**Hand-over after the visit: 100 ml all-glass syringe with a Luer slip tip**

The customer runs analytical laboratories. Staff draw, measure and dispense solvents and cleaning solutions by hand. Rubber, plastic and grease contaminate their samples, so nothing but glass may touch the liquid. They want a reusable syringe, 10,000 a year.

What they need:

- 100 ml delivered over the full scale, within 2%. Their methods dose in steps of 4 ml, most often 20 ml.
- The tip takes their needles, filters and stopcocks: Luer slip to ISO 80369-7. That means 3.925 to 3.990 mm at the end, 6% taper, at least 7.5 mm long. Female hubs measure 4.270 to 4.315 mm at the mouth.
- Filters block. Full of water, with the tip shut and 1.4 bar inside, it may lose 1.5 ml at most in 30 s.
- Drawing water at 4 ml/s through a 16 G x 40 mm needle, tip down, takes no more than 25 N.
- No more than 0.5 ml left inside when emptied.
- Closed, it lies in a case cell 240 mm long and 60 mm wide. Empty mass is 250 g at most.
- When it is empty, a gloved finger must get in behind the thumb end to start the pull: 20 mm clear.
- It must not roll off a bench sloping 5°.
- It comes fully apart by hand for washing. It meets water, ethanol, acetone and bleach, then steam at 134 °C.

The maker is a scientific glassware firm. It has grinding, decorating, furnace and flame-working departments, and buys from tube mills, moulders, machine shops, platers and packaging suppliers.

The designer's answer:

## What the hand and the blocked filter ask for

Two cases size the syringe. The first is the pull while filling. Water at 4 ml/s through the tip and a 16 G needle loses about 21 kPa (an estimate, to be tested), and that pressure acts on the whole bore. The second is the blocked filter: 1.4 bar on the barrel, the plunger face and the thumb.

With only glass allowed near the liquid, there is no gasket. The fit between plunger and barrel must be the seal, the bearing and the guide.

## Bore: between the case and the hand

Closed length is the stroke plus about 105 mm for guide, mouth, front wall, tip and thumb end.

| Bore | Stroke for 100 ml | Closed length | Pull when filling | Result |
|---|---|---|---|---|
| 28 mm | 162 mm | 268 mm | about 15 N | Too long for the case |
| **34 mm** | **110.1 mm** | **215.5 mm** | **about 21.5 N** | **Chosen** |
| 40 mm | 80 mm | 185 mm | about 29 N | Too hard to pull |

Shortening the guide to 23 mm would get the 28 mm bore into the case. Leakage would then rise to about 2 ml in the loosest pair, so that fails too.

At 34 mm the area is 908 mm². The pull is 0.021 MPa × 908 mm² = 19 N, plus up to 2.5 N for the plunger and the water column.

## Other choices in the layout

| Choice | Taken | Alternative, and why it loses |
|---|---|---|
| Fit | Each plunger lapped to its own barrel | Interchangeable ground pieces with 0.03 mm play: leakage grows with the cube of the gap, to 2.5 ml or more |
| Plunger | Sealed tube | Solid rod: the ground body alone weighs about 320 g |
| Glass | Borosilicate 3.3 for both | Soda-lime expands nearly three times as much, so a warm plunger binds sooner |
| Tip | On the axis | Off-centre: cannot be formed and ground true on the barrel's own axis |
| Outward stop | None | A stop would have to be undone for washing |

## A gap that seals and still slides

Bore 34 mm and plunger 33.989 mm are each held to ±0.003 mm, so play on the diameter is 0.005 to 0.017 mm. The gap fills with liquid, which also lubricates it.

The worst moment for leakage is a full syringe, with the least plunger in the bore. The fitting bore starts 4 mm inside the mouth, and the plunger's sealing edge is then at 54.9 mm, which leaves 50.9 mm of guide.

Leakage is πDh³p/(12μL). With h = 0.0085 mm in the loosest pair, that is 0.45 ml of water in 30 s. If the plunger lies against one side, it is 2.5 times as much, about 1.1 ml.

Both pieces are the same glass, so the play survives heating as long as they are equally warm. In the closest pair the plunger binds when it is 0.005 / (34 × 3.3×10⁻⁶) = 45 K hotter than the barrel. They are therefore sterilised apart and joined cool.

## The closed end

A lap cannot finish a bore right up to a floor. The last 7 mm opens to 34.4 mm, ramp included, so the lap runs out there. The wall at this point is 1.8 mm. An undercut of 34.8 mm would give the lap more room, but it would hold 0.26 ml instead of 0.13 ml. About half the pairs, the looser ones, would then keep more than 0.5 ml inside, up to 0.55 ml.

The plunger's face lands on the 4 mm front wall. Its 2 mm bevel brings the face's edge in to radius 15.0 mm, clear of the 2 mm corner radius, which starts at 15.2 mm.

The rear edge of the bevel is read against the scale; its stain isn't in the model yet. The zero line therefore sits 2 mm behind the floor.

## Tip, grip and scale

The cone is 3.96 mm at its end. Hubs wedge 5.2 to 5.9 mm on, and about 8 mm of true taper remains after the 6 mm run-out radius. That radius leads into a 5.2 mm root without a step, because a step would concentrate bending.

The flange is an oblong of 56 × 44 mm, 4 mm thick, with squared ends to stop rolling. A 50 mm round with two flats would roll on past a flat at 5°: it drops about 50 × sin 5° = 4 mm on the way there, and climbing off takes under 1 mm. The thumb disc is 38 mm across on a 26 mm neck. At zero, 23.5 mm stays open between disc and flange.

The scale has 25 divisions of 4 ml at 4.41 mm pitch, with a longer line every 20 ml. Lines are 0.6 mm wide, in fired brown stain. Each is drawn 0.1 mm deep to fix its place, but the shop prints it and cuts no glass, since grooves would weaken the wall.

## Flame first, lap last

| Piece | Material | Process | What it asks of the shape |
|---|---|---|---|
| Barrel | Borosilicate glass 3.3 | Ends flame-formed on precision-bore tube, annealed, scale stained and fired, cone ground, bore lapped and polished | Round corners, even walls, both flame-worked ends wider than the fitting bore |
| Plunger | Borosilicate glass 3.3 | Necked and sealed from tube on the glass lathe, annealed, ground, reading edge stained, lapped to its barrel | Neck below the ground diameter so the wheel runs out, radii at neck and disc |

At 10,000 a year, glass-lathe work on tube suits both pieces and needs no large moulds. Every firing comes before the lap, because heat can shift a diameter by more than the fit allows. The bought items are the two sizes of tube, the stain and the printed instructions.

## Putting a pair together

1. Wash off all abrasive.
2. Gauge the plunger against its own barrel and keep the two together.
3. Wet the plunger and slide it in from the flange end with the tip open. The mouth tapers from 35.6 mm to lead it in.
4. Check free travel, and the reading edge against the zero line.
5. Shut the tip and pressure-test the pair. Weigh delivered water on samples.
6. Pack the pair with its instructions. No syringe leaves without the two warnings given below, on the tip and on the plunger dropping out.

## Check against the brief

| Target | Verdict |
|---|---|
| Only glass touches the liquid | Met by both pieces; the fired stain on the plunger's reading edge is wetted too, so leaching is to be tested |
| 100 ml within 2% | Met by geometry: 33.989 mm plunger × 110.1 mm = 99.9 ml; samples are weighed |
| 4 ml steps, 20 ml most used | Met: 25 divisions of 4 ml, a longer line every 20 ml |
| Luer slip | Met as drawn: 3.96 mm (3.925 to 3.990 allowed), 6%, about 8 mm long (7.5 needed); the end's tolerance has still to be set within those limits |
| 1.5 ml lost at most in 30 s at 1.4 bar | To be tested on every pair; estimate 1.1 ml at worst |
| Pull of 25 N at most | To be tested; estimate 21.5 N |
| 0.5 ml left inside at most | To be tested: 0.28 ml ahead of the fit, plus 0.04 to 0.14 ml of film in the gap, makes 0.42 ml at most if flame work holds the undercut at 34.4 mm; the lap has only 0.2 mm a side to run out there, so both are to be tried on samples |
| 240 × 60 mm cell | Met: 215.5 × 56 mm |
| 250 g at most | Met: about 210 g |
| 20 mm finger room | Met: 23.5 mm |
| No rolling at 5° | To be tested from every side. By estimate it tips at about 35° when laid on a long side of the flange and 24° on an end. Let go on a corner, it stops on a long side at the latest: its weight falls 7 mm, plus up to 5 mm from the slope, landing leaves under a third of those 12 mm, so 4 mm, and climbing off takes 5 mm |
| Comes apart by hand | Met: two pieces, no outward stop, and the plunger slides out through the mouth |
| Liquids named, steam at 134 °C | Met by the glass, with the pieces apart: borosilicate 3.3 resists all four liquids and serves well above 134 °C. Not shown for the sealed plunger: the steam presses on it at about 3 bar absolute, so the stress where its 3 mm face meets the 2 mm wall must be worked out before release |
| 10,000 a year | To be tested: the processes suit it, but the output is unproved |

These weak spots remain:

- **Tip:** 5 N sideways, 40 mm beyond the hub's mouth, gives 200 N mm / 7.6 mm³ = 26 MPa. That is high for ground glass, and a knock can snap it. The instructions warn of this, forbid clamping or side-loading whatever is on the tip, and have goggles worn. That doesn't close it: at 7 MPa the tip bears only 1.3 N there. Either the customer confirms that their work keeps below this, or a rest must carry the side load.
- **Front corner:** hoop stress at the undercut is only 0.14 × 17.2 / 1.8 = 1.3 MPa. Bending is the greater load. With a 3 mm front wall and 1.6 mm of barrel wall it would be about 8 MPa where they meet, at 1.4 bar, and such glassware is usually designed to 7 MPa. With the 4 mm front wall the corner's bending moment is about a sixth lower (an estimate) and the barrel wall there is 1.8 mm, so 8 × 5/6 × (1.6/1.8)² = 5.3 MPa. The lap never touches that corner, so it stays fire-smooth, but it needs a pressure test. A hard landing of the plunger can also break the front wall, so hard landings are to be tested.
- **Dead volume:** the undercut still causes about 0.13 ml of it.
- **Thin solvents:** acetone leaks about three times as fast as water, so over 3 ml in 30 s at worst. The brief limits only water; the customer has to say what loss of solvent is allowed.
- **Holding a setting:** only film drag does it. With the tip open either piece creeps, so a finger stays on the disc. The instructions warn that with the tip up the plunger otherwise drops out, and the liquid with it. This hazard is still open: air is cleared with the tip up, so a removable outside catch must be added.
- **Standing:** on its disc the syringe tips at less than 9°, and sooner when drawn out, so it is laid down on a long side of the flange.
- **Scale:** it has lines but no figures, so the user counts from zero.

design.py (build123d, millimetres) builds the pieces and their assembly, and ends with product, the parts list, where each made piece names the folder of its shop programs. Its other words: bodies: what moves as one, the first standing still; joints: a tree, each at 0 in the pose drawn; holds_by: the pair that keeps a setting, or hand, or load; lifted: off the floor for this move; stops: copies that meet at the end of a range; order: each copy with the way it comes from, and how far; show: about six seconds of the product at work; stands: false if it is held, hung or bolted down; comes_out: pulls right out; yearly: how many are made in a year; spec: the ratings, loads, sizes and flows of such a product; tolerances: datums, sizes and fits that matter, by piece.

FILE: design.py
"""All-glass syringe, 100 ml: a ground plunger in a barrel with a central Luer slip tip."""
from math import pi

from build123d import *


GLASS = "borosilicate glass 3.3"

# Barrel: the mouth is at z = 0
BARREL_D = 38
BORE = 34
BORE_DEPTH = 167
BORE_CORNER_R = 2
RELIEF_D = 34.4  # undercut at the closed end, where the lap runs out and the plunger lands free
RELIEF_Z = 162
LAND_Z = 160  # where the fitting bore ends
MOUTH_D = 35.6  # tapers to the bore within the flange, and eases the plunger in
MOUTH_R = 0.8
FRONT_WALL = 4
FRONT_R = 4
FRONT_Z = BORE_DEPTH + FRONT_WALL
FLANGE_L = 56  # an oblong with squared ends, to stop it rolling
FLANGE_W = 44
FLANGE_T = 4
FLANGE_CORNER_R = 3
FLANGE_EDGE_R = 0.8
FLANGE_ROOT_R = 2

# Tip: Luer slip male to ISO 80369-7, ground, on a clear root
LUER_D = 3.96
LUER_TAPER = 0.06
LUER_L = 8.5
TIP_L = 14
TIP_EDGE_R = 0.3  # eases the cone into a hub
ROOT_D = 5.2
ROOT_R = 1.5
ROOT_BLEND = 2
RUN_OUT_R = 6  # the cone runs out into the root without a step
CHANNEL_D = 1.6
CHANNEL_R = 1
CHANNEL_EDGE = 0.15
TIP_Z = FRONT_Z + TIP_L
CONE_Z = TIP_Z - LUER_L
CONE_D = LUER_D + LUER_TAPER * LUER_L

# Plunger: the thumb face is at z = 0
PLAY = 0.011  # on the diameter; this wetted gap is the only seal
LAP_LIMIT = 0.003  # plus or minus, on the diameters of bore and plunger
PLUNGER_D = BORE - PLAY
PLUNGER_L = 197.5
BEVEL = 2  # clears the bore's corner; its rear edge is read against the ticks
NECK_D = 26
NECK_TOP = 37.5
SHOULDER_Z = 40
BLEND_R = 2
DISC_D = 38
DISC_T = 7
DISC_R = 3
WALL = 2  # the plunger is a tube sealed at both ends
FACE_T = 3
HOLLOW = [  # half section, (r, z)
    (0, DISC_T),
    (NECK_D / 2 - WALL, DISC_T),
    (NECK_D / 2 - WALL, NECK_TOP + WALL / 2),
    (BORE / 2 - WALL, SHOULDER_Z + WALL / 2),
    (BORE / 2 - WALL, PLUNGER_L - FACE_T),
    (0, PLUNGER_L - FACE_T),
]

# Graduation: brown stain, fired into the smooth glass
CAPACITY_ML = 100
DIVISION_ML = 4
LONG_EVERY = 5
SHORT_ARC = 45
LONG_ARC = 72
SCALE_ANGLE = -120
TICK_W = 0.6
TICK_DEPTH = 0.1
STROKE = CAPACITY_ML * 1000 / (pi / 4 * BORE**2)
DIVISIONS = CAPACITY_ML // DIVISION_ML
TICK_PITCH = STROKE / DIVISIONS
ZERO_Z = BORE_DEPTH - BEVEL
TICKS = {
    LONG_ARC: [ZERO_Z - i * TICK_PITCH for i in range(0, DIVISIONS + 1, LONG_EVERY)],
    SHORT_ARC: [ZERO_Z - i * TICK_PITCH for i in range(DIVISIONS) if i % LONG_EVERY],
}

DRAWN_ML = 20
DRAWN = STROKE * DRAWN_ML / CAPACITY_ML
MOUTH_Z = PLUNGER_L + DRAWN - BORE_DEPTH

UPRIGHT = (Align.CENTER, Align.CENTER, Align.MIN)


def rim(part, d, z):
    """The circular edge of diameter d at height z."""
    return min(part.edges().filter_by(GeomType.CIRCLE), key=lambda e: abs(e.radius - d / 2) + abs(e.arc_center.Z - z))


def make_barrel():
    with BuildPart() as barrel:
        # finger flange and body
        Box(FLANGE_L, FLANGE_W, FLANGE_T, align=UPRIGHT)
        fillet(barrel.edges().filter_by(Axis.Z), FLANGE_CORNER_R)
        fillet(barrel.faces().filter_by(Axis.Z).edges(), FLANGE_EDGE_R)
        Cylinder(BARREL_D / 2, FRONT_Z, align=UPRIGHT)
        fillet(rim(barrel, BARREL_D, FLANGE_T), FLANGE_ROOT_R)
        fillet(rim(barrel, BARREL_D, FRONT_Z), FRONT_R)
        # root and Luer cone
        with BuildSketch(Plane.XZ):
            Polygon((0, FRONT_Z), (ROOT_D / 2, FRONT_Z), (ROOT_D / 2, CONE_Z - ROOT_BLEND),
                    (CONE_D / 2, CONE_Z), (LUER_D / 2, TIP_Z), (0, TIP_Z), align=None)
        revolve(axis=Axis.Z)
        fillet(rim(barrel, ROOT_D, FRONT_Z), ROOT_R)
        fillet(rim(barrel, CONE_D, CONE_Z), RUN_OUT_R)
        fillet(rim(barrel, LUER_D, TIP_Z), TIP_EDGE_R)
        # mouth, bore, relief and channel
        with BuildSketch(Plane.XZ):
            Polygon((0, 0), (MOUTH_D / 2, 0), (BORE / 2, FLANGE_T), (BORE / 2, LAND_Z),
                    (RELIEF_D / 2, RELIEF_Z), (RELIEF_D / 2, BORE_DEPTH), (0, BORE_DEPTH), align=None)
        revolve(axis=Axis.Z, mode=Mode.SUBTRACT)
        Cylinder(CHANNEL_D / 2, TIP_Z, align=UPRIGHT, mode=Mode.SUBTRACT)
        fillet(rim(barrel, MOUTH_D, 0), MOUTH_R)
        fillet(rim(barrel, RELIEF_D, BORE_DEPTH), BORE_CORNER_R)
        fillet(rim(barrel, CHANNEL_D, BORE_DEPTH), CHANNEL_R)
        chamfer(rim(barrel, CHANNEL_D, TIP_Z), CHANNEL_EDGE)
        # ticks
        for arc, heights in TICKS.items():
            with BuildSketch(Plane.XZ.rotated((0, 0, SCALE_ANGLE - arc / 2))):
                with Locations([(BARREL_D / 2, z) for z in heights]):
                    Polygon((-TICK_DEPTH, 0), (0, -TICK_W / 2), (TICK_DEPTH, 0), (0, TICK_W / 2), align=None)
            revolve(axis=Axis.Z, revolution_arc=arc, mode=Mode.SUBTRACT)
    return barrel.part


def make_plunger():
    with BuildPart() as plunger:
        # thumb disc
        Cylinder(DISC_D / 2, DISC_T, align=UPRIGHT)
        fillet(plunger.edges().filter_by(GeomType.CIRCLE), DISC_R)
        # neck, shoulder and ground body
        with BuildSketch(Plane.XZ):
            Polygon((0, DISC_T), (NECK_D / 2, DISC_T), (NECK_D / 2, NECK_TOP), (PLUNGER_D / 2, SHOULDER_Z),
                    (PLUNGER_D / 2, PLUNGER_L), (0, PLUNGER_L), align=None)
        revolve(axis=Axis.Z)
        fillet([rim(plunger, NECK_D, DISC_T), rim(plunger, NECK_D, NECK_TOP), rim(plunger, PLUNGER_D, SHOULDER_Z)], BLEND_R)
        chamfer(rim(plunger, PLUNGER_D, PLUNGER_L), BEVEL)
        # sealed hollow
        with BuildSketch(Plane.XZ) as hollow:
            Polygon(*HOLLOW, align=None)
            fillet(hollow.vertices().filter_by(lambda v: v.X > WALL), BLEND_R)
        revolve(axis=Axis.Z, mode=Mode.SUBTRACT)
    return plunger.part


if __name__ == "__main__":
    assembly = Compound(children=[
        Location((0, 0, MOUTH_Z)) * make_barrel(),  # Barrel-1
        Location((0, 0, 0)) * make_plunger(),  # Plunger-1
    ])

# Plunger travel from where it stands, outward positive
EMPTY = -DRAWN
FULL = STROKE - DRAWN
PURGED = FULL - TICK_PITCH
OUT = BORE_DEPTH - DRAWN
HUB_SEAT = 5.5  # how far a female Luer hub goes on
FIT = ["Plunger-1", "Barrel-1"]
THUMB = [0, 0, 0]
DISC_RIM = [DISC_D / 2, 0, DISC_T / 2]


def lapped(at):
    """The sealing diameter at this point is the piece's datum, and is held to the lap's limits."""
    return {"datums": [at], "features": [{"at": at, "size": [-LAP_LIMIT, LAP_LIMIT]}]}


def plunger_act(act, at, curve, fluid):
    """One hand holds the barrel and the other moves the thumb disc; the curve is [mm, N]."""
    return {"act": act, "joint": "plunger.slide", "from": curve[0][0], "to": curve[-1][0], "grip": "Plunger-1",
            "at": at, "hold": "Barrel-1", "by": [FIT, fluid], "curve": curve, "source": "worked"}


def hub_act(act, curve):
    """A needle hub or fitting goes on or off the cone; the curve is [mm, N]."""
    return {"act": act, "mate": "luer female", "from": curve[0][0], "to": curve[-1][0], "grip": "Barrel-1",
            "at": [BARREL_D / 2, 0, MOUTH_Z + ZERO_Z - DRAWN], "by": ["wedging of the Luer taper"], "curve": curve,
            "source": "usual values: 27.5 N standard assembly force, pull-off estimated"}


product = {
    "name": "All-glass Luer syringe, 100 ml",
    "yearly": 10000,
    "stands": False,  # worked in the hands and laid on a long side of the flange; on its disc it tips at 8 degrees
    "pieces": {
        "Barrel": {"folder": "barrel", "material": GLASS, "finish": "clear"},
        # only the ground body is frosted; neck and disc are clear
        "Plunger": {"folder": "plunger", "material": GLASS, "finish": "#c8dcc8 frosted glass"},
    },
    "tolerances": {"Barrel": lapped([BORE / 2, 0, LAND_Z / 2]), "Plunger": lapped([PLUNGER_D / 2, 0, PLUNGER_L / 2])},
    "bodies": {"barrel": ["Barrel-1"], "plunger": ["Plunger-1"]},
    "joints": [{"name": "plunger", "type": "turn-slide", "on": "barrel", "moves": "plunger", "at": [0, 0, MOUTH_Z],
                "axis": [0, 0, -1], "range": [EMPTY, OUT], "comes_out": True, "holds_by": "hand", "lifted": True}],
    "stops": [{"joint": "plunger.slide", "at": EMPTY, "between": FIT}],
    "order": [{"put": ["Barrel-1"]}, {"put": ["Plunger-1"], "from": [0, 0, -1], "travel": BORE_DEPTH}],
    "show": [
        {"move": {"plunger.slide": EMPTY}, "seconds": 0.8},
        {"move": {"plunger.slide": FULL}, "seconds": 2.4},
        {"move": {"plunger.slide": EMPTY}, "seconds": 2.2},
        {"move": {"plunger.slide": 0}, "seconds": 0.6},
    ],
    "spec": {
        "size": [FLANGE_L, FLANGE_W, MOUTH_Z + TIP_Z],
        "grams": 210,
        "mates": [["Barrel-1", "luer male"]],
        "wetted": ["Barrel-1", "Plunger-1"],
        "meets": ["water", "ethanol", "acetone", "bleach", "autoclave"],
        "range_c": [5, 134],
        "bar": 1.4,
        "loads": [{"in": "Barrel-1", "bar": 1.4}, {"joint": "plunger.slide", "newtons": 150}],
        "flows": [{"of": "water", "bar": 1.4, "bore": CHANNEL_D,
                   "in": [0, 0, PLUNGER_L + DRAWN / 2], "out": [0, 0, MOUTH_Z + TIP_Z - 1]}],
        "acts": [
            {"act": "lift", "mate": "bench", "from": 0, "to": 50, "grip": "Plunger-1", "at": [NECK_D / 2, 0, (DISC_T + NECK_TOP) / 2],
             "by": ["weight"], "curve": [[0, 0], [1, 2], [50, 2]], "source": "worked"},
            # the plunger weighs 1 N and its film drags under 0.1 N; breakaway and the push on the stop are estimates
            # tip up and open, at 30 mm/s
            plunger_act("syringe plunger insert", DISC_RIM, [[OUT, 1], [OUT - 10, 1.2], [EMPTY + 1, 1.3], [EMPTY, 5]], "liquid film"),
            hub_act("luer slip on", [[0, 0], [HUB_SEAT - 0.5, 0.5], [HUB_SEAT, 27.5]]),
            # tip down: water at 4 ml/s takes 19 N through the tip and a 16 G x 40 needle, and its column 0.5 to 1.5 N
            plunger_act("syringe plunger fill", DISC_RIM, [[EMPTY, 2.5], [EMPTY + 2, 20.5], [FULL, 21.5]], "suction"),
            # tip up, slowly: the thumb carries the plunger and the water
            plunger_act("syringe plunger clear air", THUMB, [[FULL, 2.5], [FULL - 1, 2], [PURGED, 2]], "back pressure"),
            # tip down, through the same needle at the same rate
            plunger_act("syringe plunger deliver", THUMB, [[PURGED, 0], [PURGED - 2, 16.5], [EMPTY + 1, 17.5], [EMPTY, 25]], "back pressure"),
            hub_act("luer slip off", [[HUB_SEAT, 20], [HUB_SEAT - 0.5, 0.5], [0, 0]]),
            # tip up and open: once free of the front wall it runs out by its weight
            plunger_act("syringe plunger pull out", DISC_RIM, [[EMPTY, 1.5], [EMPTY + 2, -0.7], [OUT, -1]], "liquid film"),
        ],
    },
}
